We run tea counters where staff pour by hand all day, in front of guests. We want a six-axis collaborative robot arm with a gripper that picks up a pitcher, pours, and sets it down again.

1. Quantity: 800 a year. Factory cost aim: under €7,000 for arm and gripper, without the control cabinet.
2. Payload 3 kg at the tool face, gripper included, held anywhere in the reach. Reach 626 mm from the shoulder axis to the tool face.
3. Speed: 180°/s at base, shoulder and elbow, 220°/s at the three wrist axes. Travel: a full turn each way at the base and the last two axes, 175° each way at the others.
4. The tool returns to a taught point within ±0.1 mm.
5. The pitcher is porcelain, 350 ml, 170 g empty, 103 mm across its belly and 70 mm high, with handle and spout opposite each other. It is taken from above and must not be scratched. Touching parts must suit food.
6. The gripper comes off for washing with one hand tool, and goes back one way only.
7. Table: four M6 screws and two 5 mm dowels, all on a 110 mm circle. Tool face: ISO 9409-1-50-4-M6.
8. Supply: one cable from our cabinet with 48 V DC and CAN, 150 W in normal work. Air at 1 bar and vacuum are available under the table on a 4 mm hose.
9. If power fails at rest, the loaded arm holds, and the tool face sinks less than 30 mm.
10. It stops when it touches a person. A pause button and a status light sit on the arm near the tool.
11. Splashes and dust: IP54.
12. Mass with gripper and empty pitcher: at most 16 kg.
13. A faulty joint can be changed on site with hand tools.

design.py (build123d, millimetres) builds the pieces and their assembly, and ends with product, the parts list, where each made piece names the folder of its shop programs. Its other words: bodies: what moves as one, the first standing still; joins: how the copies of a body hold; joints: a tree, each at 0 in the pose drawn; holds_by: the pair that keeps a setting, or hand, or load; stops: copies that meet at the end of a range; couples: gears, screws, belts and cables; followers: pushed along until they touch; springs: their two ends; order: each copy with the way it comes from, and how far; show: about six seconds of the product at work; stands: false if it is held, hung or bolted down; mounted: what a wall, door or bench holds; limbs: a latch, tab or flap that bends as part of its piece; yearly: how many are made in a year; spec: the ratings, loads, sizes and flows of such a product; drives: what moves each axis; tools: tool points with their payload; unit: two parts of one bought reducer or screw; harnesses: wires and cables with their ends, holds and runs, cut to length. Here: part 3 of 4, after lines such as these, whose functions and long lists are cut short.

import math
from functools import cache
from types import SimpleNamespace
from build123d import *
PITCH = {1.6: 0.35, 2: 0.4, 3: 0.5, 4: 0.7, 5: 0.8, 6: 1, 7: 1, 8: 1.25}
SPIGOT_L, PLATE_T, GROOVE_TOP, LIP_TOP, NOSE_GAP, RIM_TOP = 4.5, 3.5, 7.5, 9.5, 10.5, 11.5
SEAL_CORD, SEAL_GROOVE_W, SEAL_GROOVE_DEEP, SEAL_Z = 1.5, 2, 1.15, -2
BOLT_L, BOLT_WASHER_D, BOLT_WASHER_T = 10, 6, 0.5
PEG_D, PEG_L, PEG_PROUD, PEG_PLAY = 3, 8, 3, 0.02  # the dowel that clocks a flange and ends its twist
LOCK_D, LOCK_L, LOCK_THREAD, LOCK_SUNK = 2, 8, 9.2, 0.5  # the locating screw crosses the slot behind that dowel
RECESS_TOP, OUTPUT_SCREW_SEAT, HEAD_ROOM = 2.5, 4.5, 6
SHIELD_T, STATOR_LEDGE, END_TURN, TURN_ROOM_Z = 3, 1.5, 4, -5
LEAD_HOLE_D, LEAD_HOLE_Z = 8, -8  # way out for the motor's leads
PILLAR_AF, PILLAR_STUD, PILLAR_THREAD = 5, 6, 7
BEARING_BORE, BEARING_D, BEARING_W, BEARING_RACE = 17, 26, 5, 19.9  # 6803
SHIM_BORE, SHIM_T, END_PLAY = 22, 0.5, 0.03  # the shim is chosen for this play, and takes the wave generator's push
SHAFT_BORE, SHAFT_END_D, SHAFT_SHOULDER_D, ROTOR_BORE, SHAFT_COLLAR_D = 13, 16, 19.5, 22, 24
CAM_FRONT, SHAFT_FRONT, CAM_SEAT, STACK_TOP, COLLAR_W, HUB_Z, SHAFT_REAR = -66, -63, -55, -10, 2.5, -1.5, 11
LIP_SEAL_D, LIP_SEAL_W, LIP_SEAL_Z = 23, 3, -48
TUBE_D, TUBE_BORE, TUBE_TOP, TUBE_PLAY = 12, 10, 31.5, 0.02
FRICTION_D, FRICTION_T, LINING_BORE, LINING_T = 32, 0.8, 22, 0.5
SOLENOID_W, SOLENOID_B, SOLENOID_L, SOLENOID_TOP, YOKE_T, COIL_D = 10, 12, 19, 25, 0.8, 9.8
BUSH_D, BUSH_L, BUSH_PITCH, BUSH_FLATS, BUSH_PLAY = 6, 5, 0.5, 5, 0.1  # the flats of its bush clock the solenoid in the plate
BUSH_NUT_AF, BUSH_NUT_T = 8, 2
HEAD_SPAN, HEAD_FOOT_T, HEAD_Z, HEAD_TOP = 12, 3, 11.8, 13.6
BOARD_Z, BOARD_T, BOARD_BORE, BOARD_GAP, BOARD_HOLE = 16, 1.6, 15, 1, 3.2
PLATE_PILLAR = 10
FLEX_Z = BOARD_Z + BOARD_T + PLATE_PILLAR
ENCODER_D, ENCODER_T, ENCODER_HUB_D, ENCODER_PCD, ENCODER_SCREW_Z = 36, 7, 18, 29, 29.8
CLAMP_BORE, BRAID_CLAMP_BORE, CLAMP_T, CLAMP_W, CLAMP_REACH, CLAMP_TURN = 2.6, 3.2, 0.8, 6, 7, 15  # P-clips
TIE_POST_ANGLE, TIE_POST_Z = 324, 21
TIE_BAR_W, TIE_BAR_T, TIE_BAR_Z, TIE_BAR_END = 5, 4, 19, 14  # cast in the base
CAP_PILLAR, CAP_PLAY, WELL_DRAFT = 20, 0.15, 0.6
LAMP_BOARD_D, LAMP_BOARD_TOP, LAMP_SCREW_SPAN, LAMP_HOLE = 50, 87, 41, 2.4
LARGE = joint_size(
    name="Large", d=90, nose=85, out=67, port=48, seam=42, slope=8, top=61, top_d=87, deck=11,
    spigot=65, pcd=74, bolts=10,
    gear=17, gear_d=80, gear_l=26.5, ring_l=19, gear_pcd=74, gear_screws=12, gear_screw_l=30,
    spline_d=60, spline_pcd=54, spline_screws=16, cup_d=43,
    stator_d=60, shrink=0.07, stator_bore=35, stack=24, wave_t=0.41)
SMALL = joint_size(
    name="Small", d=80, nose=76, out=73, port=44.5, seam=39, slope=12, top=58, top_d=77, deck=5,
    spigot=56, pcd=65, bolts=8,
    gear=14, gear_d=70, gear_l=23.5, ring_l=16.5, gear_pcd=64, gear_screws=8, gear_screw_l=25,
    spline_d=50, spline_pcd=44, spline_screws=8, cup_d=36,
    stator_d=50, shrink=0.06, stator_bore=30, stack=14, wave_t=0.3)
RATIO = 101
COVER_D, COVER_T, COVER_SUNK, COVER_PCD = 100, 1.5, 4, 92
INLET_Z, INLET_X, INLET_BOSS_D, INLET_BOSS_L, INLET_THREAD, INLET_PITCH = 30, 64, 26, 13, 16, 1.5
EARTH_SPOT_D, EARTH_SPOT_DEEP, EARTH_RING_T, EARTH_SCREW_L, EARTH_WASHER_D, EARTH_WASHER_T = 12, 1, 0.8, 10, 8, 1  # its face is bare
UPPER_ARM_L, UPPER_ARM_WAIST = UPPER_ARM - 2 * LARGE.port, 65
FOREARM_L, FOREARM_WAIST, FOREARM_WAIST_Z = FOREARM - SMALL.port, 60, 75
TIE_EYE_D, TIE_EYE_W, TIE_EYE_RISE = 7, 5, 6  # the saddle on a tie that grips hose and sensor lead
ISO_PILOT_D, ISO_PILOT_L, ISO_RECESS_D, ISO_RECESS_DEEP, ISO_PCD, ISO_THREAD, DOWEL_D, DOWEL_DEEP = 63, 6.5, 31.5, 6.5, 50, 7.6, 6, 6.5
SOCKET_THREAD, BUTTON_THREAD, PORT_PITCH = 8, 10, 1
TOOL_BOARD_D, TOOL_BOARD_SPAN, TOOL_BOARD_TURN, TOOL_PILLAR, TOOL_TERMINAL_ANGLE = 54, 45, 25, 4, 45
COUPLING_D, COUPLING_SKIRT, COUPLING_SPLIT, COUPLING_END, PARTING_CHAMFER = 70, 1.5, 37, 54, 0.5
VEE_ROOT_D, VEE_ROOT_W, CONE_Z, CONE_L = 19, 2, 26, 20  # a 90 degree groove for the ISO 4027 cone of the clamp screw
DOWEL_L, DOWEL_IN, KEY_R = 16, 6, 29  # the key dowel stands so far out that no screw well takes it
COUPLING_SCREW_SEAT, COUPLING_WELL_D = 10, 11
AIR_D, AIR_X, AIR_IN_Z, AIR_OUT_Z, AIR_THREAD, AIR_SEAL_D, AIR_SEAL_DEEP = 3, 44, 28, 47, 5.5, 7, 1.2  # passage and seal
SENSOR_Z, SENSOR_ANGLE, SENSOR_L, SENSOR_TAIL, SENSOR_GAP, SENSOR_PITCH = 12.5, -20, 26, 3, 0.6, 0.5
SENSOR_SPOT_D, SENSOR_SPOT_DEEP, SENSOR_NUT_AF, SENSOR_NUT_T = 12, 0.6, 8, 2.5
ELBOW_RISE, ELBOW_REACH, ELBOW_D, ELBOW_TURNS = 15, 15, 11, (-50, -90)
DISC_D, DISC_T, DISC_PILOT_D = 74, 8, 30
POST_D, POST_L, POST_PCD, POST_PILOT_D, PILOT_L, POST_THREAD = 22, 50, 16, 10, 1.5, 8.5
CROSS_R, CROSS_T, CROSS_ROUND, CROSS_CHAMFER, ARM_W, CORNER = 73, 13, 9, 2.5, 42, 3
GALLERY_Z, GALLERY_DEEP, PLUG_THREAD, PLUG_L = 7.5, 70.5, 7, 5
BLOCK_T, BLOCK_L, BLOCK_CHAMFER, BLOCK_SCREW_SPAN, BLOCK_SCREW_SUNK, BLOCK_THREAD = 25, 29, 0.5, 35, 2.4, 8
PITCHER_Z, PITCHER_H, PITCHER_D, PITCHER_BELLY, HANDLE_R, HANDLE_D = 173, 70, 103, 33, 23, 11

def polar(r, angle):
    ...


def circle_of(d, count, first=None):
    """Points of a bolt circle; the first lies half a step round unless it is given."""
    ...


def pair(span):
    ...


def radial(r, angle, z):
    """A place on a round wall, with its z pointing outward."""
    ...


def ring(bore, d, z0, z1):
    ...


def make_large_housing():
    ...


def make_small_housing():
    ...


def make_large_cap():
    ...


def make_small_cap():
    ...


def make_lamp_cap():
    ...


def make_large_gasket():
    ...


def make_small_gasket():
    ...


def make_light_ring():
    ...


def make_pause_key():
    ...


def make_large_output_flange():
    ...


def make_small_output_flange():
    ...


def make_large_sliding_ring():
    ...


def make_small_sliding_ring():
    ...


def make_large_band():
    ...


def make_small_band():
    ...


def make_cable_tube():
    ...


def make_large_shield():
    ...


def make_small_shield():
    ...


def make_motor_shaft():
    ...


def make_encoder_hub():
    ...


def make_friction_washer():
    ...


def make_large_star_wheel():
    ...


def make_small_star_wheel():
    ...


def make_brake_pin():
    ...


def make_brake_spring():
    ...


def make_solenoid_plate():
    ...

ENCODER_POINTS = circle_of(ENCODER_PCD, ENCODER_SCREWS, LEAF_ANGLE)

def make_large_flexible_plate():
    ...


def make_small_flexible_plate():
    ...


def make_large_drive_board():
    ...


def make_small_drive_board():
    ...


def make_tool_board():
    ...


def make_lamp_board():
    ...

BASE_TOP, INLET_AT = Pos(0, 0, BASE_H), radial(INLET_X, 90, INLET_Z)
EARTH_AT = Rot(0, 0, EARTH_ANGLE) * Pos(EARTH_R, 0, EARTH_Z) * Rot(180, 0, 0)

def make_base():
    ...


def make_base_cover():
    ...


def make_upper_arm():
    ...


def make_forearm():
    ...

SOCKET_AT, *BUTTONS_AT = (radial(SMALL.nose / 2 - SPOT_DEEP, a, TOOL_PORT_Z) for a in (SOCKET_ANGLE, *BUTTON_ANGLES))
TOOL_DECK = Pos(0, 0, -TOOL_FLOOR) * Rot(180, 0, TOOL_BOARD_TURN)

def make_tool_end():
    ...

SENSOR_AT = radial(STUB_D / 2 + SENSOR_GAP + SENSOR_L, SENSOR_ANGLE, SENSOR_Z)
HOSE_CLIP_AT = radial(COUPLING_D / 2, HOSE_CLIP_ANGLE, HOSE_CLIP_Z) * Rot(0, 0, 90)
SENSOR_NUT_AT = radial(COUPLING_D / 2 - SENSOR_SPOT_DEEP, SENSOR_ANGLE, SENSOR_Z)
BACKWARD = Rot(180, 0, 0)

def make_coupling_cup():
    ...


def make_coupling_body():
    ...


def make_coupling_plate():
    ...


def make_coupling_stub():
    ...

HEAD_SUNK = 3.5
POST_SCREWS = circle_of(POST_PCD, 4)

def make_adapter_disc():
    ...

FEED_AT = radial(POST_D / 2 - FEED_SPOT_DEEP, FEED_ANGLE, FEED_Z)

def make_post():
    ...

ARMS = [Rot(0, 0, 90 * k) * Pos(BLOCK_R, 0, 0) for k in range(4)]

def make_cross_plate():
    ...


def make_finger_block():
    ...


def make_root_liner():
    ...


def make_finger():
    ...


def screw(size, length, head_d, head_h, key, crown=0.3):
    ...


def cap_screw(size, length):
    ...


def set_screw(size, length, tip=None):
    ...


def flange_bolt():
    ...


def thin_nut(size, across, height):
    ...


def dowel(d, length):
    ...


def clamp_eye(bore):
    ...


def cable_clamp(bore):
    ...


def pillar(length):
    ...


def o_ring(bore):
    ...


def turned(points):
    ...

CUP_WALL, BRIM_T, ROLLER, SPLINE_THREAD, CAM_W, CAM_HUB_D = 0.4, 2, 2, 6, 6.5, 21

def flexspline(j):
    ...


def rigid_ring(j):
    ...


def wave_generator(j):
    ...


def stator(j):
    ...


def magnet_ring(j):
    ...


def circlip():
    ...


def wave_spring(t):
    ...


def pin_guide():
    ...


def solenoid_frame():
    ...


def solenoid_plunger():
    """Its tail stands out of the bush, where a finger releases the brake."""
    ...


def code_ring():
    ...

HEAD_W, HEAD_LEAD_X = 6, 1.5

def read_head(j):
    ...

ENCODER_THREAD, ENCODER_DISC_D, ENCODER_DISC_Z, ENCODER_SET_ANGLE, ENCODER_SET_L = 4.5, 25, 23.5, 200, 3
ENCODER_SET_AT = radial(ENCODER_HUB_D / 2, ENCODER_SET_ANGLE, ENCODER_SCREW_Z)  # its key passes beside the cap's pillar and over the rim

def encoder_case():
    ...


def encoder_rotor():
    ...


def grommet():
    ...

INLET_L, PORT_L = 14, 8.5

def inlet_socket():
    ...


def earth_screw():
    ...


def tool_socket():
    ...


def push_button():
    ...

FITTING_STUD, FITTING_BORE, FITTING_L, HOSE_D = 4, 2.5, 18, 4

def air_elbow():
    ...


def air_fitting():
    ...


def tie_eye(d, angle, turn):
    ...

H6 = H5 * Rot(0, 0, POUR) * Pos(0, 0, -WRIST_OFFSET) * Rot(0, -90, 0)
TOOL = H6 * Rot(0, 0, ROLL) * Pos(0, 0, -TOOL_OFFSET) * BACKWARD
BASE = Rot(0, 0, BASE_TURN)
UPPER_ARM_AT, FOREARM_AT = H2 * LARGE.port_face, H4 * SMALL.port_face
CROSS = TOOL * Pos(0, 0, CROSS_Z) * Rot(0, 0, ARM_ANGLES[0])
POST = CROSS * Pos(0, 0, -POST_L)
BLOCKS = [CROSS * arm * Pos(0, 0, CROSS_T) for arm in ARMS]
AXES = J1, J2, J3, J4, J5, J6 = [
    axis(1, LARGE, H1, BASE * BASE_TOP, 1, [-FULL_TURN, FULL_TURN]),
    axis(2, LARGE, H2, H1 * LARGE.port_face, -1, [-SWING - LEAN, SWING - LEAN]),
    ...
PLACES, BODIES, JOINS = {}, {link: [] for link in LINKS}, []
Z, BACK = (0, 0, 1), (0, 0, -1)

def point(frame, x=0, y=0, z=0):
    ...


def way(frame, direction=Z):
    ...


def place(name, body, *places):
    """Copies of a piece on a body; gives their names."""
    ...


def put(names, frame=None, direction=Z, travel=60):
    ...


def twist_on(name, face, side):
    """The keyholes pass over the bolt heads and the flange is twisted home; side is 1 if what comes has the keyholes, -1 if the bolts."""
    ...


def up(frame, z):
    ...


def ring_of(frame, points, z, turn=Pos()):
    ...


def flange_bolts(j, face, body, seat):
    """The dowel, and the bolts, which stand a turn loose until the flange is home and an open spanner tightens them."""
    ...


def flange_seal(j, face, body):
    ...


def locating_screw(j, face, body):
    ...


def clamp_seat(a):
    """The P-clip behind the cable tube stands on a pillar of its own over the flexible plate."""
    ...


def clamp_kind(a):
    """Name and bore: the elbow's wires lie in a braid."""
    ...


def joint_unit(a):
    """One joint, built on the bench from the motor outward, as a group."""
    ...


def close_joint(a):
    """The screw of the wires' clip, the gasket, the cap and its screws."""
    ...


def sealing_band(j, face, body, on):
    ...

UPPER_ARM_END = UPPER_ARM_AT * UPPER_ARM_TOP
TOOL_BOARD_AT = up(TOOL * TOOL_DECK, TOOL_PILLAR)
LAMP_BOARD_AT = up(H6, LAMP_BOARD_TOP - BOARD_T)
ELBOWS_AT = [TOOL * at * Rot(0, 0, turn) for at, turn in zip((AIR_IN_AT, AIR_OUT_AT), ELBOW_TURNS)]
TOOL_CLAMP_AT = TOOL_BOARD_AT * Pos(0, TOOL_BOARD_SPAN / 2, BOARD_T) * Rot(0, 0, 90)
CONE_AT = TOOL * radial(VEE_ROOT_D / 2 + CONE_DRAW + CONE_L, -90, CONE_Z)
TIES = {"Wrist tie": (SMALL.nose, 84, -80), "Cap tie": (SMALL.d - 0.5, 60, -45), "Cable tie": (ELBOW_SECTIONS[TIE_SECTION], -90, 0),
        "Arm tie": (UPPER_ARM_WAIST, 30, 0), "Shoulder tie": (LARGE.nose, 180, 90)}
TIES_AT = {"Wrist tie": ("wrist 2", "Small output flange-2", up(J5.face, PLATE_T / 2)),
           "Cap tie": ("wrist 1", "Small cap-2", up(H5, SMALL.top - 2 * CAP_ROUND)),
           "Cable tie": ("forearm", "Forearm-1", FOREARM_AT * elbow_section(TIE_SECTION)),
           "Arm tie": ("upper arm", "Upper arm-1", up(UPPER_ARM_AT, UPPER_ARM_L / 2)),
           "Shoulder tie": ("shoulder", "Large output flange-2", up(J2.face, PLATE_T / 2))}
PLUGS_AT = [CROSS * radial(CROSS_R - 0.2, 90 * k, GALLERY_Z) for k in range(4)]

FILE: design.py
# Screws in metal are set with thread locker, which also seals the flange bolts' through holes.
ORDER = [
    put(place("Base", "base", BASE)),
    put(place("Inlet socket", "base", BASE * INLET_AT), BASE * INLET_AT, Z, 30),
    put(place("Earth screw", "base", up(BASE * EARTH_AT, EARTH_RING_T)), BASE, BACK, 30),
    flange_bolts(LARGE, J1.face, "base", "Base-1"),
    joint_unit(J1), twist_on("@J1", J1.face, 1), locating_screw(LARGE, J1.face, J1.output),
    joint_unit(J2), twist_on("@J2", J2.face, 1), locating_screw(LARGE, J2.face, J2.output),
    {"group": "upper arm", "steps": [
        put(place("Upper arm", "upper arm", UPPER_ARM_AT)), flange_seal(LARGE, UPPER_ARM_AT, "upper arm"), flange_seal(LARGE, UPPER_ARM_END, "upper arm")]},
    twist_on("@upper arm", UPPER_ARM_AT, 1), locating_screw(LARGE, UPPER_ARM_AT, "upper arm"),
    joint_unit(J3), twist_on("@J3", UPPER_ARM_END, -1), locating_screw(LARGE, UPPER_ARM_END, "upper arm"),
    {"group": "forearm", "steps": [
        put(place("Forearm", "forearm", FOREARM_AT)), flange_seal(SMALL, FOREARM_AT, "forearm"), flange_bolts(LARGE, J3.face, "forearm", "Forearm-1")]},
    twist_on("@forearm", J3.face, -1), locating_screw(LARGE, J3.face, J3.output),
    joint_unit(J4), twist_on("@J4", FOREARM_AT, -1), locating_screw(SMALL, FOREARM_AT, "forearm"),
    joint_unit(J5), twist_on("@J5", J4.face, -1), locating_screw(SMALL, J4.face, J4.output),
    joint_unit(J6), twist_on("@J6", J5.face, -1), locating_screw(SMALL, J5.face, J5.output),
    {"group": "tool end", "steps": [
        put(place("Tool end", "tool", TOOL)),
        put(place("Tool board spacer", "tool", *(TOOL * TOOL_DECK * at for at in pair(TOOL_BOARD_SPAN))), TOOL, BACK),
        put(place("Tool board", "tool", TOOL_BOARD_AT), TOOL, BACK),
        put(place("Cable clip", "tool", TOOL_CLAMP_AT), TOOL, BACK),
        put(place("Tool board screw", "tool", up(TOOL_BOARD_AT * pair(TOOL_BOARD_SPAN)[0], BOARD_T), up(TOOL_CLAMP_AT, 2 * CLAMP_T)), TOOL, BACK),
        put(place("Tool socket", "tool", TOOL * SOCKET_AT), TOOL * SOCKET_AT, Z, 20),
        *(put(place("Tool button", "tool", TOOL * at), TOOL * at, Z, 20) for at in BUTTONS_AT),
        flange_bolts(SMALL, J6.face, "tool", "Tool end-1")]},
    twist_on("@tool end", J6.face, -1), locating_screw(SMALL, J6.face, J6.output),
    put(place("Base cover", "base", up(BASE, COVER_SUNK - COVER_T)), BASE, BACK, 20),
    put(place("Cover screw", "base", *ring_of(BASE, circle_of(COVER_PCD, 4, 0), COVER_SUNK - COVER_T, BACKWARD)), BASE, BACK, 20),
    {"group": "lamp cap", "steps": [
        put(place("Lamp cap", J6.fixed, H6)),
        put(place("Light ring", J6.fixed, H6), H6, BACK, 80),
        put(place("Pause key", J6.fixed, H6), H6, BACK, 80),
        put(place("Lamp board", J6.fixed, LAMP_BOARD_AT), H6, BACK, 80),
        put(place("Lamp screw", J6.fixed, *(LAMP_BOARD_AT * at * BACKWARD for at in pair(LAMP_SCREW_SPAN))), H6, BACK, 80)]},
    *(step for a in AXES for step in close_joint(a)),
    *(sealing_band(a.j, a.face, a.output, a.has["output flange"][0]) for a in AXES),
    *(sealing_band(LARGE, face, "upper arm", "Upper arm-1") for face in (UPPER_ARM_AT, UPPER_ARM_END)),
    sealing_band(SMALL, FOREARM_AT, "forearm", "Forearm-1"),
    put(place("Dowel", "tool", TOOL * Pos(ISO_PCD / 2, 0, -DOWEL_IN)), TOOL, Z, 20),
    put(place("Coupling cup", "tool", TOOL), TOOL, Z, 20),
    put(place("Coupling body", "tool", TOOL), TOOL, Z, 20),
    put(place("Coupling screw", "tool", *ring_of(TOOL, circle_of(ISO_PCD, 4), COUPLING_SCREW_SEAT)), TOOL),
    put(place("Tool sensor", "tool", TOOL * SENSOR_AT), TOOL * SENSOR_AT, Z, 40),
    put(place("Sensor nut", "tool", TOOL * SENSOR_NUT_AT), TOOL * SENSOR_AT, Z, 15),
    {"group": "hand", "steps": [
        put(place("Cross plate", "tool", CROSS)),
        *(put(place("Gallery plug", "tool", at), at, Z, 15) for at in PLUGS_AT),
        *(step for k, at in enumerate(BLOCKS, 1) for step in (
            {"group": f"finger {k}", "steps": [
                put(place("Finger block", "tool", at)), put(place("Finger", "tool", at), at, Z, 40), put(place("Root liner", "tool", at), at, BACK, 40)]},
            put([f"@finger {k}"], at, Z, 20))),
        put(place("Block screw", "tool", *(CROSS * arm * at * Pos(0, 0, BLOCK_SCREW_SUNK) * BACKWARD for arm in ARMS for at in pair(BLOCK_SCREW_SPAN))), TOOL, BACK, 30),
        put(place("Post seal", "tool", up(CROSS, PILOT_L + AIR_SEAL_DEEP / 2)), TOOL, BACK, 15)]},
    {"group": "tool plate", "steps": [put(place("Coupling plate", "tool", TOOL)), put(place("Coupling stub", "tool", TOOL), TOOL)]},
    {"group": "gripper", "steps": [
        put(place("Post", "tool", POST)),
        put(place("Air fitting", "tool", POST * FEED_AT), POST * FEED_AT, Z, 15),
        put(place("Adapter disc", "tool", up(TOOL, COUPLING_END)), TOOL, BACK, 15),
        put(place("Post screw", "tool", *ring_of(TOOL, POST_SCREWS, COUPLING_END + HEAD_SUNK, BACKWARD)), TOOL, BACK, 30),
        put(["@tool plate"], TOOL, BACK, 15),
        put(place("Disc screw", "tool", *ring_of(TOOL, circle_of(ISO_PCD, 4), COUPLING_END + DISC_T)), TOOL, Z, 60),
        put(["@hand"], TOOL, Z, 15),
        put(place("Gripper screw", "tool", *ring_of(CROSS, POST_SCREWS, CROSS_T)), TOOL, Z, 100),
        put(place("Dowel", "tool", TOOL * Pos(-KEY_R, 0, COUPLING_SPLIT + DOWEL_IN - DOWEL_L)), TOOL, BACK, 40),
        put(place("Air seal", "tool", TOOL * Pos(AIR_X, 0, COUPLING_SPLIT + AIR_SEAL_DEEP / 2)), TOOL, BACK, 40),
        put(place("Air elbow", "tool", ELBOWS_AT[1]), ELBOWS_AT[1], Z, 15)]},
    put(place("Air elbow", "tool", ELBOWS_AT[0]), ELBOWS_AT[0], Z, 15),
    put(["@gripper"], TOOL, Z, 40),
    put(place("Clamp screw", "tool", CONE_AT), CONE_AT, Z, 40),
    put(place("Hose clip", "tool", TOOL * HOSE_CLIP_AT), TOOL * HOSE_CLIP_AT, Z, 15),
    put(place("Plate screw", "tool", up(TOOL * HOSE_CLIP_AT, 2 * CLAMP_T)), TOOL * HOSE_CLIP_AT, Z, 15),
    *({"put": place(name, body, at), "in_place": "tied"} for name, (body, _, at) in TIES_AT.items()),
    put(place("Pitcher", "tool", up(TOOL, PITCHER_Z)), TOOL, Z, 70)]

JOINS += [["Light ring-1", "Lamp cap-1", "glue"], ["Dowel-1", "Tool end-1", "press"], ["Dowel-2", "Coupling plate-1", "press"],
          ["Coupling stub-1", "Coupling plate-1", "press"], *([f"{name}-1", on, "tie"] for name, (_, on, _) in TIES_AT.items()),
          *([f"Root liner-{k}", f"Finger-{k}", "press"] for k in range(1, 5))]


# Wiring
# 48 V, 3 A mean and 10 A peak, and CAN come from the control cabinet (left out) to the base's socket and go from board to board.
#   The cabinet holds the mains supply, the braking resistor and the 6.3 A slow fuse of this line, which is AWG20 to its end.
#   On every board the converters hang on a 1 A fuse of their own.
#   The stop button on the cabinet's hand control makes a category 1 stop: the drives slow down, and each sets its brake once it stands.
#   The longest stop is J2's, downward at full reach with 3 kg on top of the gripper: 3.5 kg m2 x 180 deg/s / (70 - 58 N m) = 0.9 s; with the
#   rated 3 kg and the controller's limit of 1.5 m/s at the tool it takes 0.4 s. At standstill, or after 1.2 s at the latest, a safety relay opens
#   the contactor and lays the braking resistor across the line. Under 41.5 V, which is more than a motor generates (37 V), each board's
#   12 V converter shuts off without its controller: the gate drivers are dead and the brake pin springs in.
# Earth: the cabinet ties 0 V to PE, so 48 V on a casting blows the line's fuse. PE comes by the socket's leading contact to a screw of its own
#   in the base, and the cable's screen ends on the socket's shell. The flanges' faces and threads are masked bare: they and the preloaded
#   crossed rollers bond link to link. Each drive board and the tool board has 10 nF from 0 V to its housing, at a plated fixing hole.
# Each drive board makes 12 V 0.6 A (gate drivers, brake, lamp) and 3.3 V 0.6 A (controller, encoders, CAN).
#   Motor: three half bridges of 100 V transistors, plug J5 (10 A).
#   Brake solenoid, plug J6: the motor first lifts the star wheel off the pin; 48 V then pulls in (0.67 A) for 0.15 s, a time that a capacitor
#   limits, and the 12 V holds through a diode, pulsed down to 1 W.
#   Read head: two counting and three commutation tracks, plug J7.     Lamp ring and pause key (axis 6): plug J9.
#   Absolute encoder: SSI, plug J8; it keeps count of whole turns without power, so axes 1, 5 and 6 know which of their two they are in.
# The tool board makes 24 V 1 A for the tool socket, and reads the two buttons.
# The gripper's valve stands under the table: it sends 1 bar or vacuum through the clear hose, and reads the coupling's sensor.

MOTOR_AMPS = {"Large": 6.6, "Small": 2.6}
POWER_NETS, CAN_NETS, MOTOR_NETS, BRAKE_NETS = ("+48V", "GND"), ("CANH", "CANL"), ("U", "V", "W"), ("BRAKE+", "BRAKE-")
HEAD_NETS = ("+3V3", "GND", "ENC_A", "ENC_B", "COM_U", "COM_V", "COM_W")
ENCODER_NETS = ("+3V3", "GND", "ABS_CS", "ABS_CLK", "ABS_DATA")
LAMP_NETS = ("+12V", "GND", "RED", "GREEN", "BLUE", "KEY")
SOCKET_NETS = ("+24V", "DI1", "DI2", "DO1", "DO2", "AIN_P", "AIN_N", "GND")


def points(frame, *places):
    return [point(frame, *p) for p in places]


def wire_end(copy, by, at):
    """Wires leave along the z of the place, side by side along its y."""
    return {"on": copy, "by": by, "at": point(at), "out": way(at), "row": way(at, (0, 1, 0))}


def plug(board, ref, **more):
    return {"board": board, "ref": ref, **more}


def lead(name, after, unit, socket, length, via, nets, gauge, colours, amps):
    """A unit's own wires, which end in a plug on a board."""
    return {"name": name, "after": after, "ends": {"unit": unit, "plug": socket}, "runs": [["unit", length, *via, "plug"]],
            "wires": [[net, f"unit.{k}", f"plug.{k}", f"{gauge} {colour}", amps] for k, (net, colour) in enumerate(zip(nets, colours.split()), 1)]}

def joint_leads(a):
    j, deck, board, last = a.j, a.deck, a.has["drive board"][0], a.has["encoder set screw"][0]
    motor_l, brake_l, head_l, encoder_l = (80, 28, 36, 28) if j is LARGE else (75, 25, 35, 28)
    window = j.can_r + 4.3
    return [
        lead(f"{a.name} motor", last, wire_end(a.has["stator"][0], "lead", deck * radial(j.stator_d / 2 - STATOR_LEDGE - 1, 0, LEAD_HOLE_Z)),
             plug(board, "J5", fitted_in_place=True), motor_l, points(deck, (window, 6, -2), (window, 8, 16), (window, 8, 34), (window - 6, 4, 41)),
             MOTOR_NETS, "AWG20 silicone" if j is LARGE else "AWG22 silicone", "yellow green brown", MOTOR_AMPS[j.name]),
        lead(f"{a.name} brake", last, wire_end(a.has["solenoid"][0], "lead", deck * j.brake_at * radial(COIL_D / 2, 180, SOLENOID_TOP - 2)),
             plug(board, "J6"), brake_l, points(deck, (-11, 19, 26), (-15, 16, 30)), BRAKE_NETS, "AWG28", "red black", 0.17),
        lead(f"{a.name} read head", last, wire_end(a.has["read head"][0], "lead", deck * j.head_at * Pos(HEAD_LEAD_X, 0, HEAD_TOP)),
             plug(board, "J7"), head_l, points(deck, (-16, -27, 31)), HEAD_NETS, "AWG30 PTFE", "red black white green brown grey orange", 0.03),
        lead(f"{a.name} absolute encoder", last, wire_end(a.has["absolute encoder"][0], "lead", deck * radial(ENCODER_D / 2, 85, FLEX_Z - 3)),
             plug(board, "J8"), encoder_l, points(deck, (4, 25, 28), (8, 24, 32)), ENCODER_NETS, "AWG30 PTFE", "red black yellow white green", 0.05)]


def hold(copy, eye):
    return {"by": copy, "at": point(eye), "along": way(eye)}


def drive_side(a, through_tube):
    """Where power and CAN reach a drive board: its sockets, the hold at which they part, and the way from there to the joint's flange."""
    j, deck, board, (clip, bore) = a.j, a.deck, a.has["drive board"][0], clamp_kind(a)
    if through_tube:
        return SimpleNamespace(
            ends={"power": plug(board, "J1", out=way(deck, (0, -1, 0))), "can": plug(board, "J3")},
            hold=hold(a.has[clip.lower()][0], clamp_seat(a) * clamp_eye(bore)),
            tails={"power": [52, *points(deck, (-25, -11, 38), (-24, -18, 29))], "can": [46, point(deck, -19, -10, 40)]},
            trunk=points(deck, (-18, 21, 41), (-3, 9, 43), (0, 0, TUBE_TOP), (0, 0, SHAFT_FRONT)) + [point(a.face, z=RECESS_TOP)])
    return SimpleNamespace(
        ends={"power": plug(board, "J2"), "can": plug(board, "J4")},
        hold={"tie": a.has["tie post"][0], "at": point(deck * Rot(0, 0, TIE_POST_ANGLE), j.pillar_r + 1.9, 3.4, TIE_POST_Z), "along": way(deck)},
        tails={"power": [39, *points(deck, (28, -20, 33), (22, -18, 33), (24, -15, 25))], "can": [30, point(deck, 28, -14, 34)]},
        trunk=[*points(deck, (j.can_r + 3, -16, 9), (j.can_r + 5, -11, 1)), point(a.frame * j.port_face)])


BASE_SIDE = SimpleNamespace(
    ends={"socket": wire_end("Inlet socket-1", "lead", up(BASE * INLET_AT, -INLET_L) * BACKWARD)},
    hold={"tie": "Base-1", "at": point(BASE, 0, TIE_BAR_END + 8, TIE_BAR_Z + (TIE_BAR_T + CLAMP_BORE) / 2 + 0.1), "along": way(BASE, (0, 1, 0))},
    tails={"socket": [31]}, trunk=[point(BASE, 0, 2, INLET_Z + 8)])
TOOL_SIDE = SimpleNamespace(
    ends={"power": plug("Tool board-1", "J1", out=way(TOOL_BOARD_AT, (*polar(1, TOOL_TERMINAL_ANGLE), 0))), "can": plug("Tool board-1", "J5")},
    hold=hold("Cable clip-6", TOOL_CLAMP_AT * clamp_eye(CLAMP_BORE)),
    tails={"power": [14], "can": [27, point(TOOL_BOARD_AT, -9, 10, 13)]}, trunk=points(TOOL_BOARD_AT, (9, 10, 4), (3, 2, 9)))
BRAID_L = 130  # the wires lie in a braid where they hang free in the upper arm, and all the way through elbow and forearm
BRAID_ENDS = {name: {"at": point(UPPER_ARM_AT, z=z), "along": way(UPPER_ARM_AT)} for name, z in (("in", RIM_TOP), ("out", UPPER_ARM_L - RIM_TOP))}
FOREARM_WAY = points(FOREARM_AT, (13, 0, FOREARM_L - 13), (0, 0, FOREARM_WAIST_Z))


def bus(name, after, near, far, length, amps, through=None):
    """Power and CAN from one board to the next, gripped on both sides of the axis so that no twist reaches a terminal.
    They are fine-stranded PTFE wires for torsion; red and black lie loose beside the twisted blue and white pair."""
    ends, runs, pins = {}, [], []
    for tag, side in (("near", near), ("far", far)):
        ends |= {f"{tag}_{key}": end for key, end in side.ends.items()}
        runs += [[tag, *tail, f"{tag}_{key}"] for key, tail in side.tails.items()]
        pins.append([f"{tag}_{key}.{k + 1}" for key in side.ends for k in range(4 // len(side.ends))])
    holds, trunk = {"near": near.hold, "far": far.hold}, [["near", length, *near.trunk, *far.trunk[::-1], "far"]]
    if through == "upper arm":
        holds |= BRAID_ENDS
        trunk = [["near", length, *near.trunk, "in"], {"via": ["in", BRAID_L, "out"], "cover": "braid"}, ["out", length, *far.trunk[::-1], "far"]]
    elif through == "forearm":
        trunk = [{"via": ["near", length, *near.trunk, *FOREARM_WAY, *far.trunk[::-1], "far"], "cover": "braid"}]
    kinds = [*((f"AWG20 PTFE flex {colour}", amps) for colour in ("red", "black")),
             *((f"AWG26 PTFE flex twisted pair {colour}", 0.05) for colour in ("blue", "white"))]
    return {"name": name, "after": after, "ends": ends, "holds": holds, "runs": trunk + runs,
            "wires": [[net, first, second, *kind] for net, first, second, kind in zip(POWER_NETS + CAN_NETS, *pins, kinds)]}


def port_lead(copy, at):
    return wire_end(copy, "lead", up(TOOL * at, -PORT_L) * BACKWARD)


def elbow_mouth(k):
    return wire_end(f"Air elbow-{2 - k}", "fitting", up(ELBOWS_AT[k], ELBOW_RISE) * Rot(0, 90, 0) * Pos(0, 0, ELBOW_REACH))


def line(name, first, second, length, via, **cable):
    return {"name": name, "ends": {"a": first, "b": second}, "runs": [["a", length, *via, "b"]], "cables": [{"from": "a", "to": "b", **cable}]}


HOSE = {"kind": "clear PU hose 4x2.5", "d": HOSE_D}
SENSOR_CABLE = {"kind": "3x0.14 black PUR robot cable", "d": 3, "amps": 0.05}
# From the coupling's clip hose and sensor lead go down the back of the arm into the table. Between two holds lies one axis,
# and a loop that is long enough for its whole travel
LOOPS = ["clip", 490, [-45, -370, 260], [-85, -370, 295], [-125, -350, 300], [-195, -330, 290], [-230, -340, 260], [-195, -365, 230], "Wrist tie",
         420, [-60, -375, 210], [15, -365, 215], [55, -330, 215], [15, -290, 210], [-55, -290, 210], "Cap tie",
         360, [-145, -215, 215], [-135, -170, 235], [-85, -170, 250], [-40, -195, 265], [0, -170, 290], "Cable tie",
         320, [-5, -70, 340], [-15, -10, 360], [-50, 15, 380], [-80, -25, 360], [-80, -50, 305], "Arm tie",
         340, [-70, -10, 240], [-20, 5, 230], [25, -25, 230], [5, -70, 220], [-45, -55, 205], "Shoulder tie",
         520, [-50, 80, 200], [-55, 170, 195], [-60, 205, 140], [-70, 150, 110], [-80, 85, 100], [-90, 60, 50], "table"]
HARNESSES = [
    *(harness for a in AXES for harness in joint_leads(a)),
    {"name": "Earth", "after": "Earth screw-1",
     "ends": {"socket": wire_end("Inlet socket-1", "lead", BASE * INLET_AT * Pos(0, -5.5, -INLET_L) * BACKWARD),
              "screw": {"on": "Earth screw-1", "by": "ring M4", "at": point(BASE * EARTH_AT), "out": way(BASE, (-1, 0, 0)), "row": way(BASE, BACK)}},
     "runs": [["socket", 40, "screw"]], "wires": [["PE", "socket.1", "screw.1", "AWG18 flex green-yellow"]]},
    bus("Base to J1", "@J1", BASE_SIDE, drive_side(J1, True), 245, 5),
    bus("J1 to J2", "@J2", drive_side(J1, False), drive_side(J2, True), 216, 4),
    bus("J2 to J3", "@J3", drive_side(J2, False), drive_side(J3, False), 60, 3, "upper arm"),
    bus("J3 to J4", "@J4", drive_side(J3, True), drive_side(J4, False), 430, 2, "forearm"),
    bus("J4 to J5", "@J5", drive_side(J4, True), drive_side(J5, False), 211, 1.5),
    bus("J5 to J6", "@J6", drive_side(J5, True), drive_side(J6, False), 211, 1),
    bus("J6 to tool", "Cable clip-6", drive_side(J6, True), TOOL_SIDE, 203, 0.6),
    lead("Lamp", "@tool end", plug("Lamp board-1", "J1"), plug(J6.has["drive board"][0], "J9"), 105, points(J6.deck, (16, 0, 66), (10, -18, 48)),
         LAMP_NETS, "AWG30 PTFE", "red black orange green blue white", 0.06),
    lead("Tool socket", "Tool button-2", port_lead("Tool socket-1", SOCKET_AT), plug("Tool board-1", "J2", fitted_in_place=True), 26, points(TOOL * SOCKET_AT, (9, 0, -23)),
         SOCKET_NETS, "AWG28", "red blue green yellow pink brown white grey", 1),
    *(lead(name, "Tool button-2", port_lead(f"Tool button-{k}", at), plug("Tool board-1", ref), 26, points(TOOL * at, (9, 0, -23)),
           (net, "GND"), "AWG28", "white black", 0.01)
      for k, (name, at, ref, net) in enumerate(zip(("Free button", "Point button"), BUTTONS_AT, ("J3", "J4"), ("FREE", "POINT")), 1)),
    line("Gripper hose", elbow_mouth(1), wire_end("Air fitting-1", "fitting", up(POST * FEED_AT, FITTING_L)), 112,
         points(TOOL, (60, -42, 50), (34, -56, 58), (8, -47, 67)), **HOSE),
    {"name": "Tool lines",
     "ends": {"elbow": elbow_mouth(0), "sensor": wire_end("Tool sensor-1", "lead", up(TOOL * SENSOR_AT, SENSOR_TAIL)),
              "table": {"by": "open", "at": [-100, 50, 0], "out": [0.15, -0.1, 1]}},
     "holds": {"clip": hold("Hose clip-1", TOOL * HOSE_CLIP_AT * clamp_eye(TIE_EYE_D)),
               "elbow tie": {"tie": "Air elbow-2", "at": point(TOOL, 72, -12, 27), "along": way(TOOL, (0.8, 0.4, -0.45))},
               **{name: hold(f"{name}-1", at * tie_eye(*TIES[name])) for name, (_, _, at) in TIES_AT.items()}},
     "runs": [["elbow", 120, *points(TOOL, (62, -34, 8), (42, -56, 22), (18, -50, 36)), "clip"],
              ["sensor", 85, *points(TOOL, (55, -20, 8), (75, -24, 0), (90, -18, 8)), "elbow tie", 95, *points(TOOL, (45, -36, 38), (20, -42, 34)), "clip"],
              LOOPS],
     "cables": [{"from": "elbow", "to": "table", **HOSE}, {"from": "sensor", "to": "table", **SENSOR_CABLE}]}]


# Pieces

CRIMSON, SILVER, BLACK = "#8c1c45 paint", "#bcc4cb paint", "#1b1b1e anodised aluminium"
LARGE_MOTOR = "frameless servo motor kit 60 x 24, 48 V, 0.78 N m at 6.6 A, 2.3 N m peak, 3100 rpm"
SMALL_MOTOR = "frameless servo motor kit 50 x 14, 48 V, 0.25 N m at 2.6 A, 0.7 N m peak, 3800 rpm"
SOLENOID = "open-frame push solenoid 12 V 2 W, 72 ohm, 10 x 12 x 19, flatted M6 bush; pulsed at 5 % duty 1.3 N at 2.2 mm hot, holds 3 N"
ENCODER = "hollow-shaft multi-turn absolute encoder 36 x 12, 19 bit and a Wiegand turn counter, SSI, 3.3 V, with leads"


def made(material, finish):
    return {"material": material, "finish": finish}


def bought(name, finish, grams, **more):
    return {"bought": name, "finish": finish, "grams": grams, **more}


def thread(male, size, at, length, pitch=None):
    return {"male": male, "d": size, "pitch": pitch or PITCH[size], "from": point(at), "to": point(at, z=-length)}


def reducer(j):
    return f"strain wave reducer size {j.gear}, hat type, {RATIO}:1, with crossed roller bearing"


def spline_threads(j):
    return [thread(False, 3, Pos(x, y, 0) * BACKWARD, SPLINE_THREAD) for x, y in circle_of(j.spline_pcd, j.spline_screws)]


def brass_pillar(length):
    return bought(f"brass hexagon pillar M3 x {length}, male-female", "brass", round(0.18 * length, 1),
                  threads=[thread(True, 3, Pos(), PILLAR_STUD), thread(False, 3, Pos(0, 0, length), PILLAR_THREAD)])


PIECES = {
    "Base": made("aluminium A356", SILVER),
    "Base cover": made("aluminium 5052-H32", "aluminium"),
    "Large housing": made("aluminium A356", CRIMSON),
    "Small housing": made("aluminium A356", CRIMSON),
    "Upper arm": made("aluminium A356", SILVER),
    "Forearm": made("aluminium A356", SILVER),
    "Large cap": made("PC-ABS", SILVER),
    "Small cap": made("PC-ABS", SILVER),
    "Lamp cap": made("PC-ABS", SILVER),
    "Large gasket": made("silicone", "white rubber"),
    "Small gasket": made("silicone", "white rubber"),
    "Light ring": made("PC", "#e4f2ea plastic"),
    "Pause key": made("silicone", "dark grey rubber"),
    "Large output flange": made("aluminium 7075-T6", "aluminium"),
    "Small output flange": made("aluminium 7075-T6", "aluminium"),
    "Large sliding ring": made("acetal (POM)", "white plastic"),
    "Small sliding ring": made("acetal (POM)", "white plastic"),
    "Large band": made("rubber NBR", "#c9ccd0 rubber"),
    "Small band": made("rubber NBR", "#c9ccd0 rubber"),
    "Cable tube": made("alloy steel 42CrMo4", "blackened steel"),
    "Large shield": made("aluminium 6061-T6", "aluminium"),
    "Small shield": made("aluminium 6061-T6", "aluminium"),
    "Motor shaft": made("alloy steel 42CrMo4", "blackened steel"),
    "Encoder hub": made("aluminium 7075-T6", "aluminium"),
    "Large star wheel": made("spring steel", "blackened steel"),
    "Small star wheel": made("spring steel", "blackened steel"),
    "Friction washer": made("stainless spring steel 301", "stainless steel"),
    "Brake pin": made("case-hardening steel 16MnCr5", "blackened steel"),
    "Brake spring": made("spring steel", "steel"),
    "Solenoid plate": made("stainless steel 304", "stainless steel"),
    "Large flexible plate": made("stainless spring steel 301", "stainless steel"),
    "Small flexible plate": made("stainless spring steel 301", "stainless steel"),
    "Large drive board": made("FR4", "#14452f plastic"),
    "Small drive board": made("FR4", "#14452f plastic"),
    "Tool board": made("FR4", "#14452f plastic"),
    "Lamp board": made("FR4", "white plastic"),
    "Tool end": made("aluminium 6061-T6", "aluminium"),
    "Coupling cup": made("aluminium 6061-T6", "aluminium"),
    "Coupling body": made("aluminium 6061-T6", BLACK),
    "Coupling plate": made("aluminium 6061-T6", BLACK),
    "Coupling stub": made("alloy steel 42CrMo4", "blackened steel"),
    "Adapter disc": made("aluminium 6061-T6", "aluminium"),
    "Post": made("aluminium 6061-T6", "aluminium"),
    "Cross plate": made("aluminium 6061-T6", BLACK),
    "Finger block": made("aluminium 6061-T6", BLACK),
    "Finger": made("silicone", "#1c35a0 rubber"),
    "Root liner": made("acetal (POM)", "white plastic"),
    "Large stator": bought(LARGE_MOTOR, "copper", 290),
    "Small stator": bought(SMALL_MOTOR, "copper", 145),
    "Large magnet ring": bought(LARGE_MOTOR, "steel", 80),
    "Small magnet ring": bought(SMALL_MOTOR, "steel", 30),
    "Large flexspline": bought(reducer(LARGE), "steel", 310),
    "Small flexspline": bought(reducer(SMALL), "steel", 225),
    "Large rigid ring": bought(reducer(LARGE), "steel", 240, threads=spline_threads(LARGE)),
    "Small rigid ring": bought(reducer(SMALL), "steel", 145, threads=spline_threads(SMALL)),
    "Large wave generator": bought(reducer(LARGE), "steel", 60),
    "Small wave generator": bought(reducer(SMALL), "steel", 40),
    "Bearing inner ring": {"bought": "BEARING 6803"},
    "Bearing outer ring": {"bought": "BEARING 6803"},
    "Bearing shim": bought("precision shim ring for a 26 bearing, chosen from 0.3 to 0.7", "steel", 0.6),
    "Lip seal": bought("radial shaft seal 17 x 23 x 3, NBR", "black rubber", 1, material="rubber NBR"),
    "Tube seal": bought("radial shaft seal 12 x 16 x 3, NBR", "black rubber", 0.6, material="rubber NBR"),
    "Large friction spring": bought("wave spring 24.4 x 32 x 0.41, 3 waves, 3.8 free, 89 N at 2", "blackened steel", 1, material="spring steel", flexible=True),
    "Small friction spring": bought("wave spring 24.4 x 32 x 0.3, 3 waves, 3.8 free, 35 N at 2", "blackened steel", 0.7, material="spring steel", flexible=True),
    "Friction lining": bought("clutch facing 22 x 32 x 0.5, organic, friction 0.35 on steel", "#5a4632 plastic", 0.4),
    "Pin guide": bought("hardened bush DIN 179 5 x 8 x 8", "steel", 1.9),
    "Circlip": bought("circlip DIN 471 20 x 1.2", "blackened steel", 1.3, material="spring steel"),
    "Solenoid": bought(SOLENOID, "#27408f plastic", 12, threads=[thread(True, BUSH_D, Pos(0, 0, SOLENOID_TOP) * BACKWARD, BUSH_L, BUSH_PITCH)]),
    "Solenoid plunger": bought(SOLENOID, "steel", 2),
    "Solenoid nut": bought("panel nut M6 x 0.5, 8 across flats", "nickel", 0.5, threads=[thread(False, BUSH_D, BACKWARD, BUSH_NUT_T, BUSH_PITCH)]),
    "Code ring": bought("reflective code ring 42 x 22, 2500 lines and three commutation tracks", "black plastic", 3),
    "Large read head": bought("incremental encoder read head with U, V, W commutation, 3.3 V, on a long bracket, with leads", "black plastic", 4),
    "Small read head": bought("incremental encoder read head with U, V, W commutation, 3.3 V, on a short bracket, with leads", "black plastic", 4),
    "Absolute encoder": bought(ENCODER, "black plastic", 14, threads=[thread(False, 2, Pos(x, y, FLEX_Z), ENCODER_THREAD) for x, y in ENCODER_POINTS]),
    "Absolute encoder rotor": bought(ENCODER, "aluminium", 6, threads=[thread(False, 2, ENCODER_SET_AT, 3)]),
    "Grommet": bought("rubber edge grommet for a 10 bore", "grey rubber", 0.3, material="rubber NBR"),
    "Cable clip": bought("nylon P-clip 2.6 for M3", "white plastic", 0.2, material="PA6"),
    "Braid clip": bought("nylon P-clip 3.2 for M3", "white plastic", 0.2, material="PA6"),
    "Large O-ring": {"bought": "ORING 62.5x1.5"},
    "Small O-ring": {"bought": "ORING 53.5x1.5"},
    "Board pillar": brass_pillar(BOARD_Z),
    "Plate pillar": brass_pillar(PLATE_PILLAR),
    "Solenoid pillar": brass_pillar(SOLENOID_TOP),
    "Cap pillar": brass_pillar(CAP_PILLAR),
    "Flange bolt": bought("hexagon bolt M3 x 10, 8.8, with captive hardened washer, ISO 10644", "steel", 0.9, threads=[thread(True, 3, Pos(), BOLT_L - BOLT_WASHER_T)]),
    "Flange dowel": {"bought": f"ISO2338 {PEG_D}x{PEG_L}"},
    "Locating screw": {"bought": f"ISO4026 M{LOCK_D}x{LOCK_L}"},
    "Large reducer screw": {"bought": f"ISO4762 M3x{LARGE.gear_screw_l}"},
    "Small reducer screw": {"bought": f"ISO4762 M3x{SMALL.gear_screw_l}"},
    "Output screw": {"bought": "ISO4762 M3x10"},
    "Code ring screw": {"bought": "ISO4762 M1.6x3"},
    "Read head screw": {"bought": "ISO4762 M2x8"},
    "Encoder screw": {"bought": "ISO4762 M2x4"},
    "Plate screw": {"bought": "ISO4762 M3x6"},
    "Cap screw": {"bought": "ISO4762 M3x8"},
    "Encoder set screw": {"bought": "ISO4026 M2x3"},
    "Cover screw": {"bought": "ISO7380 M3x8"},
    "Lamp screw": {"bought": "TAPPING 2.2x6.5"},
    "Inlet socket": bought("screened circular panel socket M16, 2 power contacts 16 A, leading PE contact and 2 signal contacts, IP67, with potted leads", "nickel", 22, threads=[thread(True, INLET_THREAD, Pos(), INLET_L, INLET_PITCH)]),
    "Earth screw": bought("socket head screw M4 x 10, 8.8, zinc plated, with captive toothed washer", "zinc steel", 1.8, threads=[thread(True, 4, Pos(), EARTH_SCREW_L - EARTH_WASHER_T)]),
    "Tool socket": bought("sealed panel socket M8 8-pin with leads and dust cap", "black plastic", 6, threads=[thread(True, SOCKET_THREAD, Pos(), PORT_L, PORT_PITCH)]),
    "Tool button": bought("sealed momentary push button M10, 24 V 0.1 A, with leads", "stainless steel", 5, threads=[thread(True, BUTTON_THREAD, Pos(), PORT_L, PORT_PITCH)]),
    "Tool board spacer": bought("spacer sleeve 3.2 x 6 x 4", "brass", 0.7),
    "Tool board screw": {"bought": "ISO4762 M3x12"},
    "Dowel": {"bought": f"ISO2338 {DOWEL_D}x{DOWEL_L}"},
    "Coupling screw": {"bought": "ISO4762 M6x16"},
    "Clamp screw": bought("cone-point set screw ISO 4027 M8 x 20, 45H", "blackened steel", 5.5, threads=[thread(True, 8, Pos(), CONE_L - 3)]),
    "Tool sensor": bought("inductive proximity sensor M5, flush, 1.5 mm on steel, 24 V NPN, with its lead", "stainless steel", 4, threads=[thread(True, 5, Pos(), SENSOR_L, SENSOR_PITCH)]),
    "Sensor nut": {"bought": "ISO4035 M5x0.5"},
    "Air seal": {"bought": "ORING 4x1.5"},
    "Post seal": {"bought": "ORING 7x1.5"},
    "Air elbow": bought("push-in swivel elbow M5 for 4 mm hose", "white plastic", 5, threads=[thread(True, 5, Pos(), FITTING_STUD)]),
    "Air fitting": bought("straight push-in fitting M5 for 4 mm hose", "nickel", 4, threads=[thread(True, 5, Pos(), FITTING_STUD)]),
    "Gallery plug": bought("blanking plug M7 with sealant", "stainless steel", 1.2, threads=[thread(True, PLUG_THREAD, Pos(), PLUG_L)]),
    "Gripper screw": {"bought": "ISO4762 M3x20"},
    "Block screw": {"bought": "ISO4762 M3x16", "finish": "stainless steel"},
    "Post screw": {"bought": "ISO4762 M3x12"},
    "Disc screw": {"bought": "ISO7380 M5x16", "finish": "stainless steel"},
    "Hose clip": bought("nylon P-clip 7 for M3", "white plastic", 0.3, material="PA6"),
    **{name: bought("cable tie 2.5 x 300 with swivel saddle", "white plastic", 1, material="PA6", flexible=True) for name in TIES},
    "Pitcher": bought("porcelain tea pitcher 350 ml", "#f2f2ee plastic", 170, material="porcelain", prop=True),
}


def copies(name, piece):
    return [at * piece for at in PLACES[name]]


if __name__ == "__main__":
    assembly = Compound(children=[
        *copies("Base", make_base()),  # Base
        *copies("Base cover", make_base_cover()),  # Base cover
        *copies("Large housing", make_large_housing()),  # Large housing
        *copies("Small housing", make_small_housing()),  # Small housing
        *copies("Upper arm", make_upper_arm()),  # Upper arm
        *copies("Forearm", make_forearm()),  # Forearm
        *copies("Large cap", make_large_cap()),  # Large cap
        *copies("Small cap", make_small_cap()),  # Small cap
        *copies("Lamp cap", make_lamp_cap()),  # Lamp cap
        *copies("Large gasket", make_large_gasket()),  # Large gasket
        *copies("Small gasket", make_small_gasket()),  # Small gasket
        *copies("Light ring", make_light_ring()),  # Light ring
        *copies("Pause key", make_pause_key()),  # Pause key
        *copies("Large output flange", make_large_output_flange()),  # Large output flange
        *copies("Small output flange", make_small_output_flange()),  # Small output flange
        *copies("Large sliding ring", make_large_sliding_ring()),  # Large sliding ring
        *copies("Small sliding ring", make_small_sliding_ring()),  # Small sliding ring
        *copies("Large band", make_large_band()),  # Large band
        *copies("Small band", make_small_band()),  # Small band
        *copies("Cable tube", make_cable_tube()),  # Cable tube
        *copies("Large shield", make_large_shield()),  # Large shield
        *copies("Small shield", make_small_shield()),  # Small shield
        *copies("Motor shaft", make_motor_shaft()),  # Motor shaft
        *copies("Encoder hub", make_encoder_hub()),  # Encoder hub
        *copies("Large star wheel", make_large_star_wheel()),  # Large star wheel
        *copies("Small star wheel", make_small_star_wheel()),  # Small star wheel
        *copies("Friction washer", make_friction_washer()),  # Friction washer
        *copies("Brake pin", make_brake_pin()),  # Brake pin
        *copies("Brake spring", make_brake_spring()),  # Brake spring
        *copies("Solenoid plate", make_solenoid_plate()),  # Solenoid plate
        *copies("Large flexible plate", make_large_flexible_plate()),  # Large flexible plate
        *copies("Small flexible plate", make_small_flexible_plate()),  # Small flexible plate
        *copies("Large drive board", make_large_drive_board()),  # Large drive board
        *copies("Small drive board", make_small_drive_board()),  # Small drive board
        *copies("Tool board", make_tool_board()),  # Tool board
        *copies("Lamp board", make_lamp_board()),  # Lamp board
        *copies("Tool end", make_tool_end()),  # Tool end
        *copies("Coupling cup", make_coupling_cup()),  # Coupling cup
        *copies("Coupling body", make_coupling_body()),  # Coupling body
        *copies("Coupling plate", make_coupling_plate()),  # Coupling plate
        *copies("Coupling stub", make_coupling_stub()),  # Coupling stub
        *copies("Adapter disc", make_adapter_disc()),  # Adapter disc
        *copies("Post", make_post()),  # Post
        *copies("Cross plate", make_cross_plate()),  # Cross plate
        *copies("Finger block", make_finger_block()),  # Finger block
        *copies("Finger", make_finger()),  # Finger
        *copies("Root liner", make_root_liner()),  # Root liner
        *copies("Large stator", stator(LARGE)),  # Large stator
        *copies("Small stator", stator(SMALL)),  # Small stator
        *copies("Large magnet ring", magnet_ring(LARGE)),  # Large magnet ring
        *copies("Small magnet ring", magnet_ring(SMALL)),  # Small magnet ring
        *copies("Large flexspline", flexspline(LARGE)),  # Large flexspline
        *copies("Small flexspline", flexspline(SMALL)),  # Small flexspline
        *copies("Large rigid ring", rigid_ring(LARGE)),  # Large rigid ring
        *copies("Small rigid ring", rigid_ring(SMALL)),  # Small rigid ring
        *copies("Large wave generator", wave_generator(LARGE)),  # Large wave generator
        *copies("Small wave generator", wave_generator(SMALL)),  # Small wave generator
        *copies("Bearing inner ring", ring(BEARING_BORE, BEARING_RACE, 0, BEARING_W)),  # Bearing inner ring
        *copies("Bearing outer ring", ring(BEARING_RACE + 0.4, BEARING_D, 0, BEARING_W)),  # Bearing outer ring
        *copies("Bearing shim", ring(SHIM_BORE, BEARING_D - 0.2, 0, SHIM_T)),  # Bearing shim
        *copies("Lip seal", ring(BEARING_BORE, LIP_SEAL_D + 0.1, 0, LIP_SEAL_W)),  # Lip seal
        *copies("Large friction spring", wave_spring(LARGE.wave_t)),  # Large friction spring
        *copies("Small friction spring", wave_spring(SMALL.wave_t)),  # Small friction spring
        *copies("Tube seal", ring(TUBE_D - TUBE_PLAY, SHAFT_END_D + 0.1, 0, LIP_SEAL_W)),  # Tube seal
        *copies("Friction lining", ring(LINING_BORE, FRICTION_D, 0, LINING_T)),  # Friction lining
        *copies("Pin guide", pin_guide()),  # Pin guide
        *copies("Circlip", circlip()),  # Circlip
        *copies("Solenoid", solenoid_frame()),  # Solenoid
        *copies("Solenoid plunger", solenoid_plunger()),  # Solenoid plunger
        *copies("Solenoid nut", thin_nut(BUSH_D, BUSH_NUT_AF, BUSH_NUT_T)),  # Solenoid nut
        *copies("Code ring", code_ring()),  # Code ring
        *copies("Large read head", read_head(LARGE)),  # Large read head
        *copies("Small read head", read_head(SMALL)),  # Small read head
        *copies("Absolute encoder", encoder_case()),  # Absolute encoder
        *copies("Absolute encoder rotor", encoder_rotor()),  # Absolute encoder rotor
        *copies("Grommet", grommet()),  # Grommet
        *copies("Cable clip", cable_clamp(CLAMP_BORE)),  # Cable clip
        *copies("Braid clip", cable_clamp(BRAID_CLAMP_BORE)),  # Braid clip
        *copies("Hose clip", cable_clamp(TIE_EYE_D)),  # Hose clip
        *copies("Large O-ring", o_ring(LARGE.spigot - 2 * SEAL_GROOVE_DEEP)),  # Large O-ring
        *copies("Small O-ring", o_ring(SMALL.spigot - 2 * SEAL_GROOVE_DEEP)),  # Small O-ring
        *copies("Board pillar", pillar(BOARD_Z)),  # Board pillar
        *copies("Plate pillar", pillar(PLATE_PILLAR)),  # Plate pillar
        *copies("Solenoid pillar", pillar(SOLENOID_TOP)),  # Solenoid pillar
        *copies("Cap pillar", pillar(CAP_PILLAR)),  # Cap pillar
        *copies("Flange bolt", flange_bolt()),  # Flange bolt
        *copies("Flange dowel", dowel(PEG_D, PEG_L)),  # Flange dowel
        *copies("Locating screw", set_screw(LOCK_D, LOCK_L)),  # Locating screw
        *copies("Large reducer screw", cap_screw(3, LARGE.gear_screw_l)),  # Large reducer screw
        *copies("Small reducer screw", cap_screw(3, SMALL.gear_screw_l)),  # Small reducer screw
        *copies("Output screw", cap_screw(3, 10)),  # Output screw
        *copies("Code ring screw", cap_screw(1.6, 3)),  # Code ring screw
        *copies("Read head screw", cap_screw(2, 8)),  # Read head screw
        *copies("Encoder screw", cap_screw(2, 4)),  # Encoder screw
        *copies("Plate screw", cap_screw(3, 6)),  # Plate screw
        *copies("Cap screw", cap_screw(3, 8)),  # Cap screw
        *copies("Encoder set screw", set_screw(2, ENCODER_SET_L)),  # Encoder set screw
        *copies("Cover screw", screw(3, 8, 5.7, 1.65, 2, 1.3)),  # Cover screw
        *copies("Lamp screw", screw(2.2, 6.5, 4, 1.6, 1.5, 0.8)),  # Lamp screw
        *copies("Inlet socket", inlet_socket()),  # Inlet socket
        *copies("Earth screw", earth_screw()),  # Earth screw
        *copies("Tool socket", tool_socket()),  # Tool socket
        *copies("Tool button", push_button()),  # Tool button
        *copies("Tool board spacer", ring(BOARD_HOLE, 6, 0, TOOL_PILLAR)),  # Tool board spacer
        *copies("Tool board screw", cap_screw(3, 12)),  # Tool board screw
        *copies("Dowel", dowel(DOWEL_D, DOWEL_L)),  # Dowel
        *copies("Coupling screw", cap_screw(6, 16)),  # Coupling screw
        *copies("Clamp screw", set_screw(8, CONE_L, VEE_ROOT_W)),  # Clamp screw
        *copies("Tool sensor", turned([(0, SENSOR_TAIL), (2, SENSOR_TAIL), (2.5, 0), (2.5, -SENSOR_L), (0, -SENSOR_L)])),  # Tool sensor
        *copies("Sensor nut", thin_nut(5, SENSOR_NUT_AF, SENSOR_NUT_T)),  # Sensor nut
        *copies("Air seal", o_ring(4)),  # Air seal
        *copies("Post seal", o_ring(7)),  # Post seal
        *copies("Air elbow", air_elbow()),  # Air elbow
        *copies("Air fitting", air_fitting()),  # Air fitting
        *copies("Gallery plug", set_screw(PLUG_THREAD, PLUG_L)),  # Gallery plug
        *copies("Gripper screw", cap_screw(3, 20)),  # Gripper screw
        *copies("Block screw", cap_screw(3, 16)),  # Block screw
        *copies("Post screw", cap_screw(3, 12)),  # Post screw
        *copies("Disc screw", screw(5, 16, 9.5, 2.75, 3, 2.2)),  # Disc screw
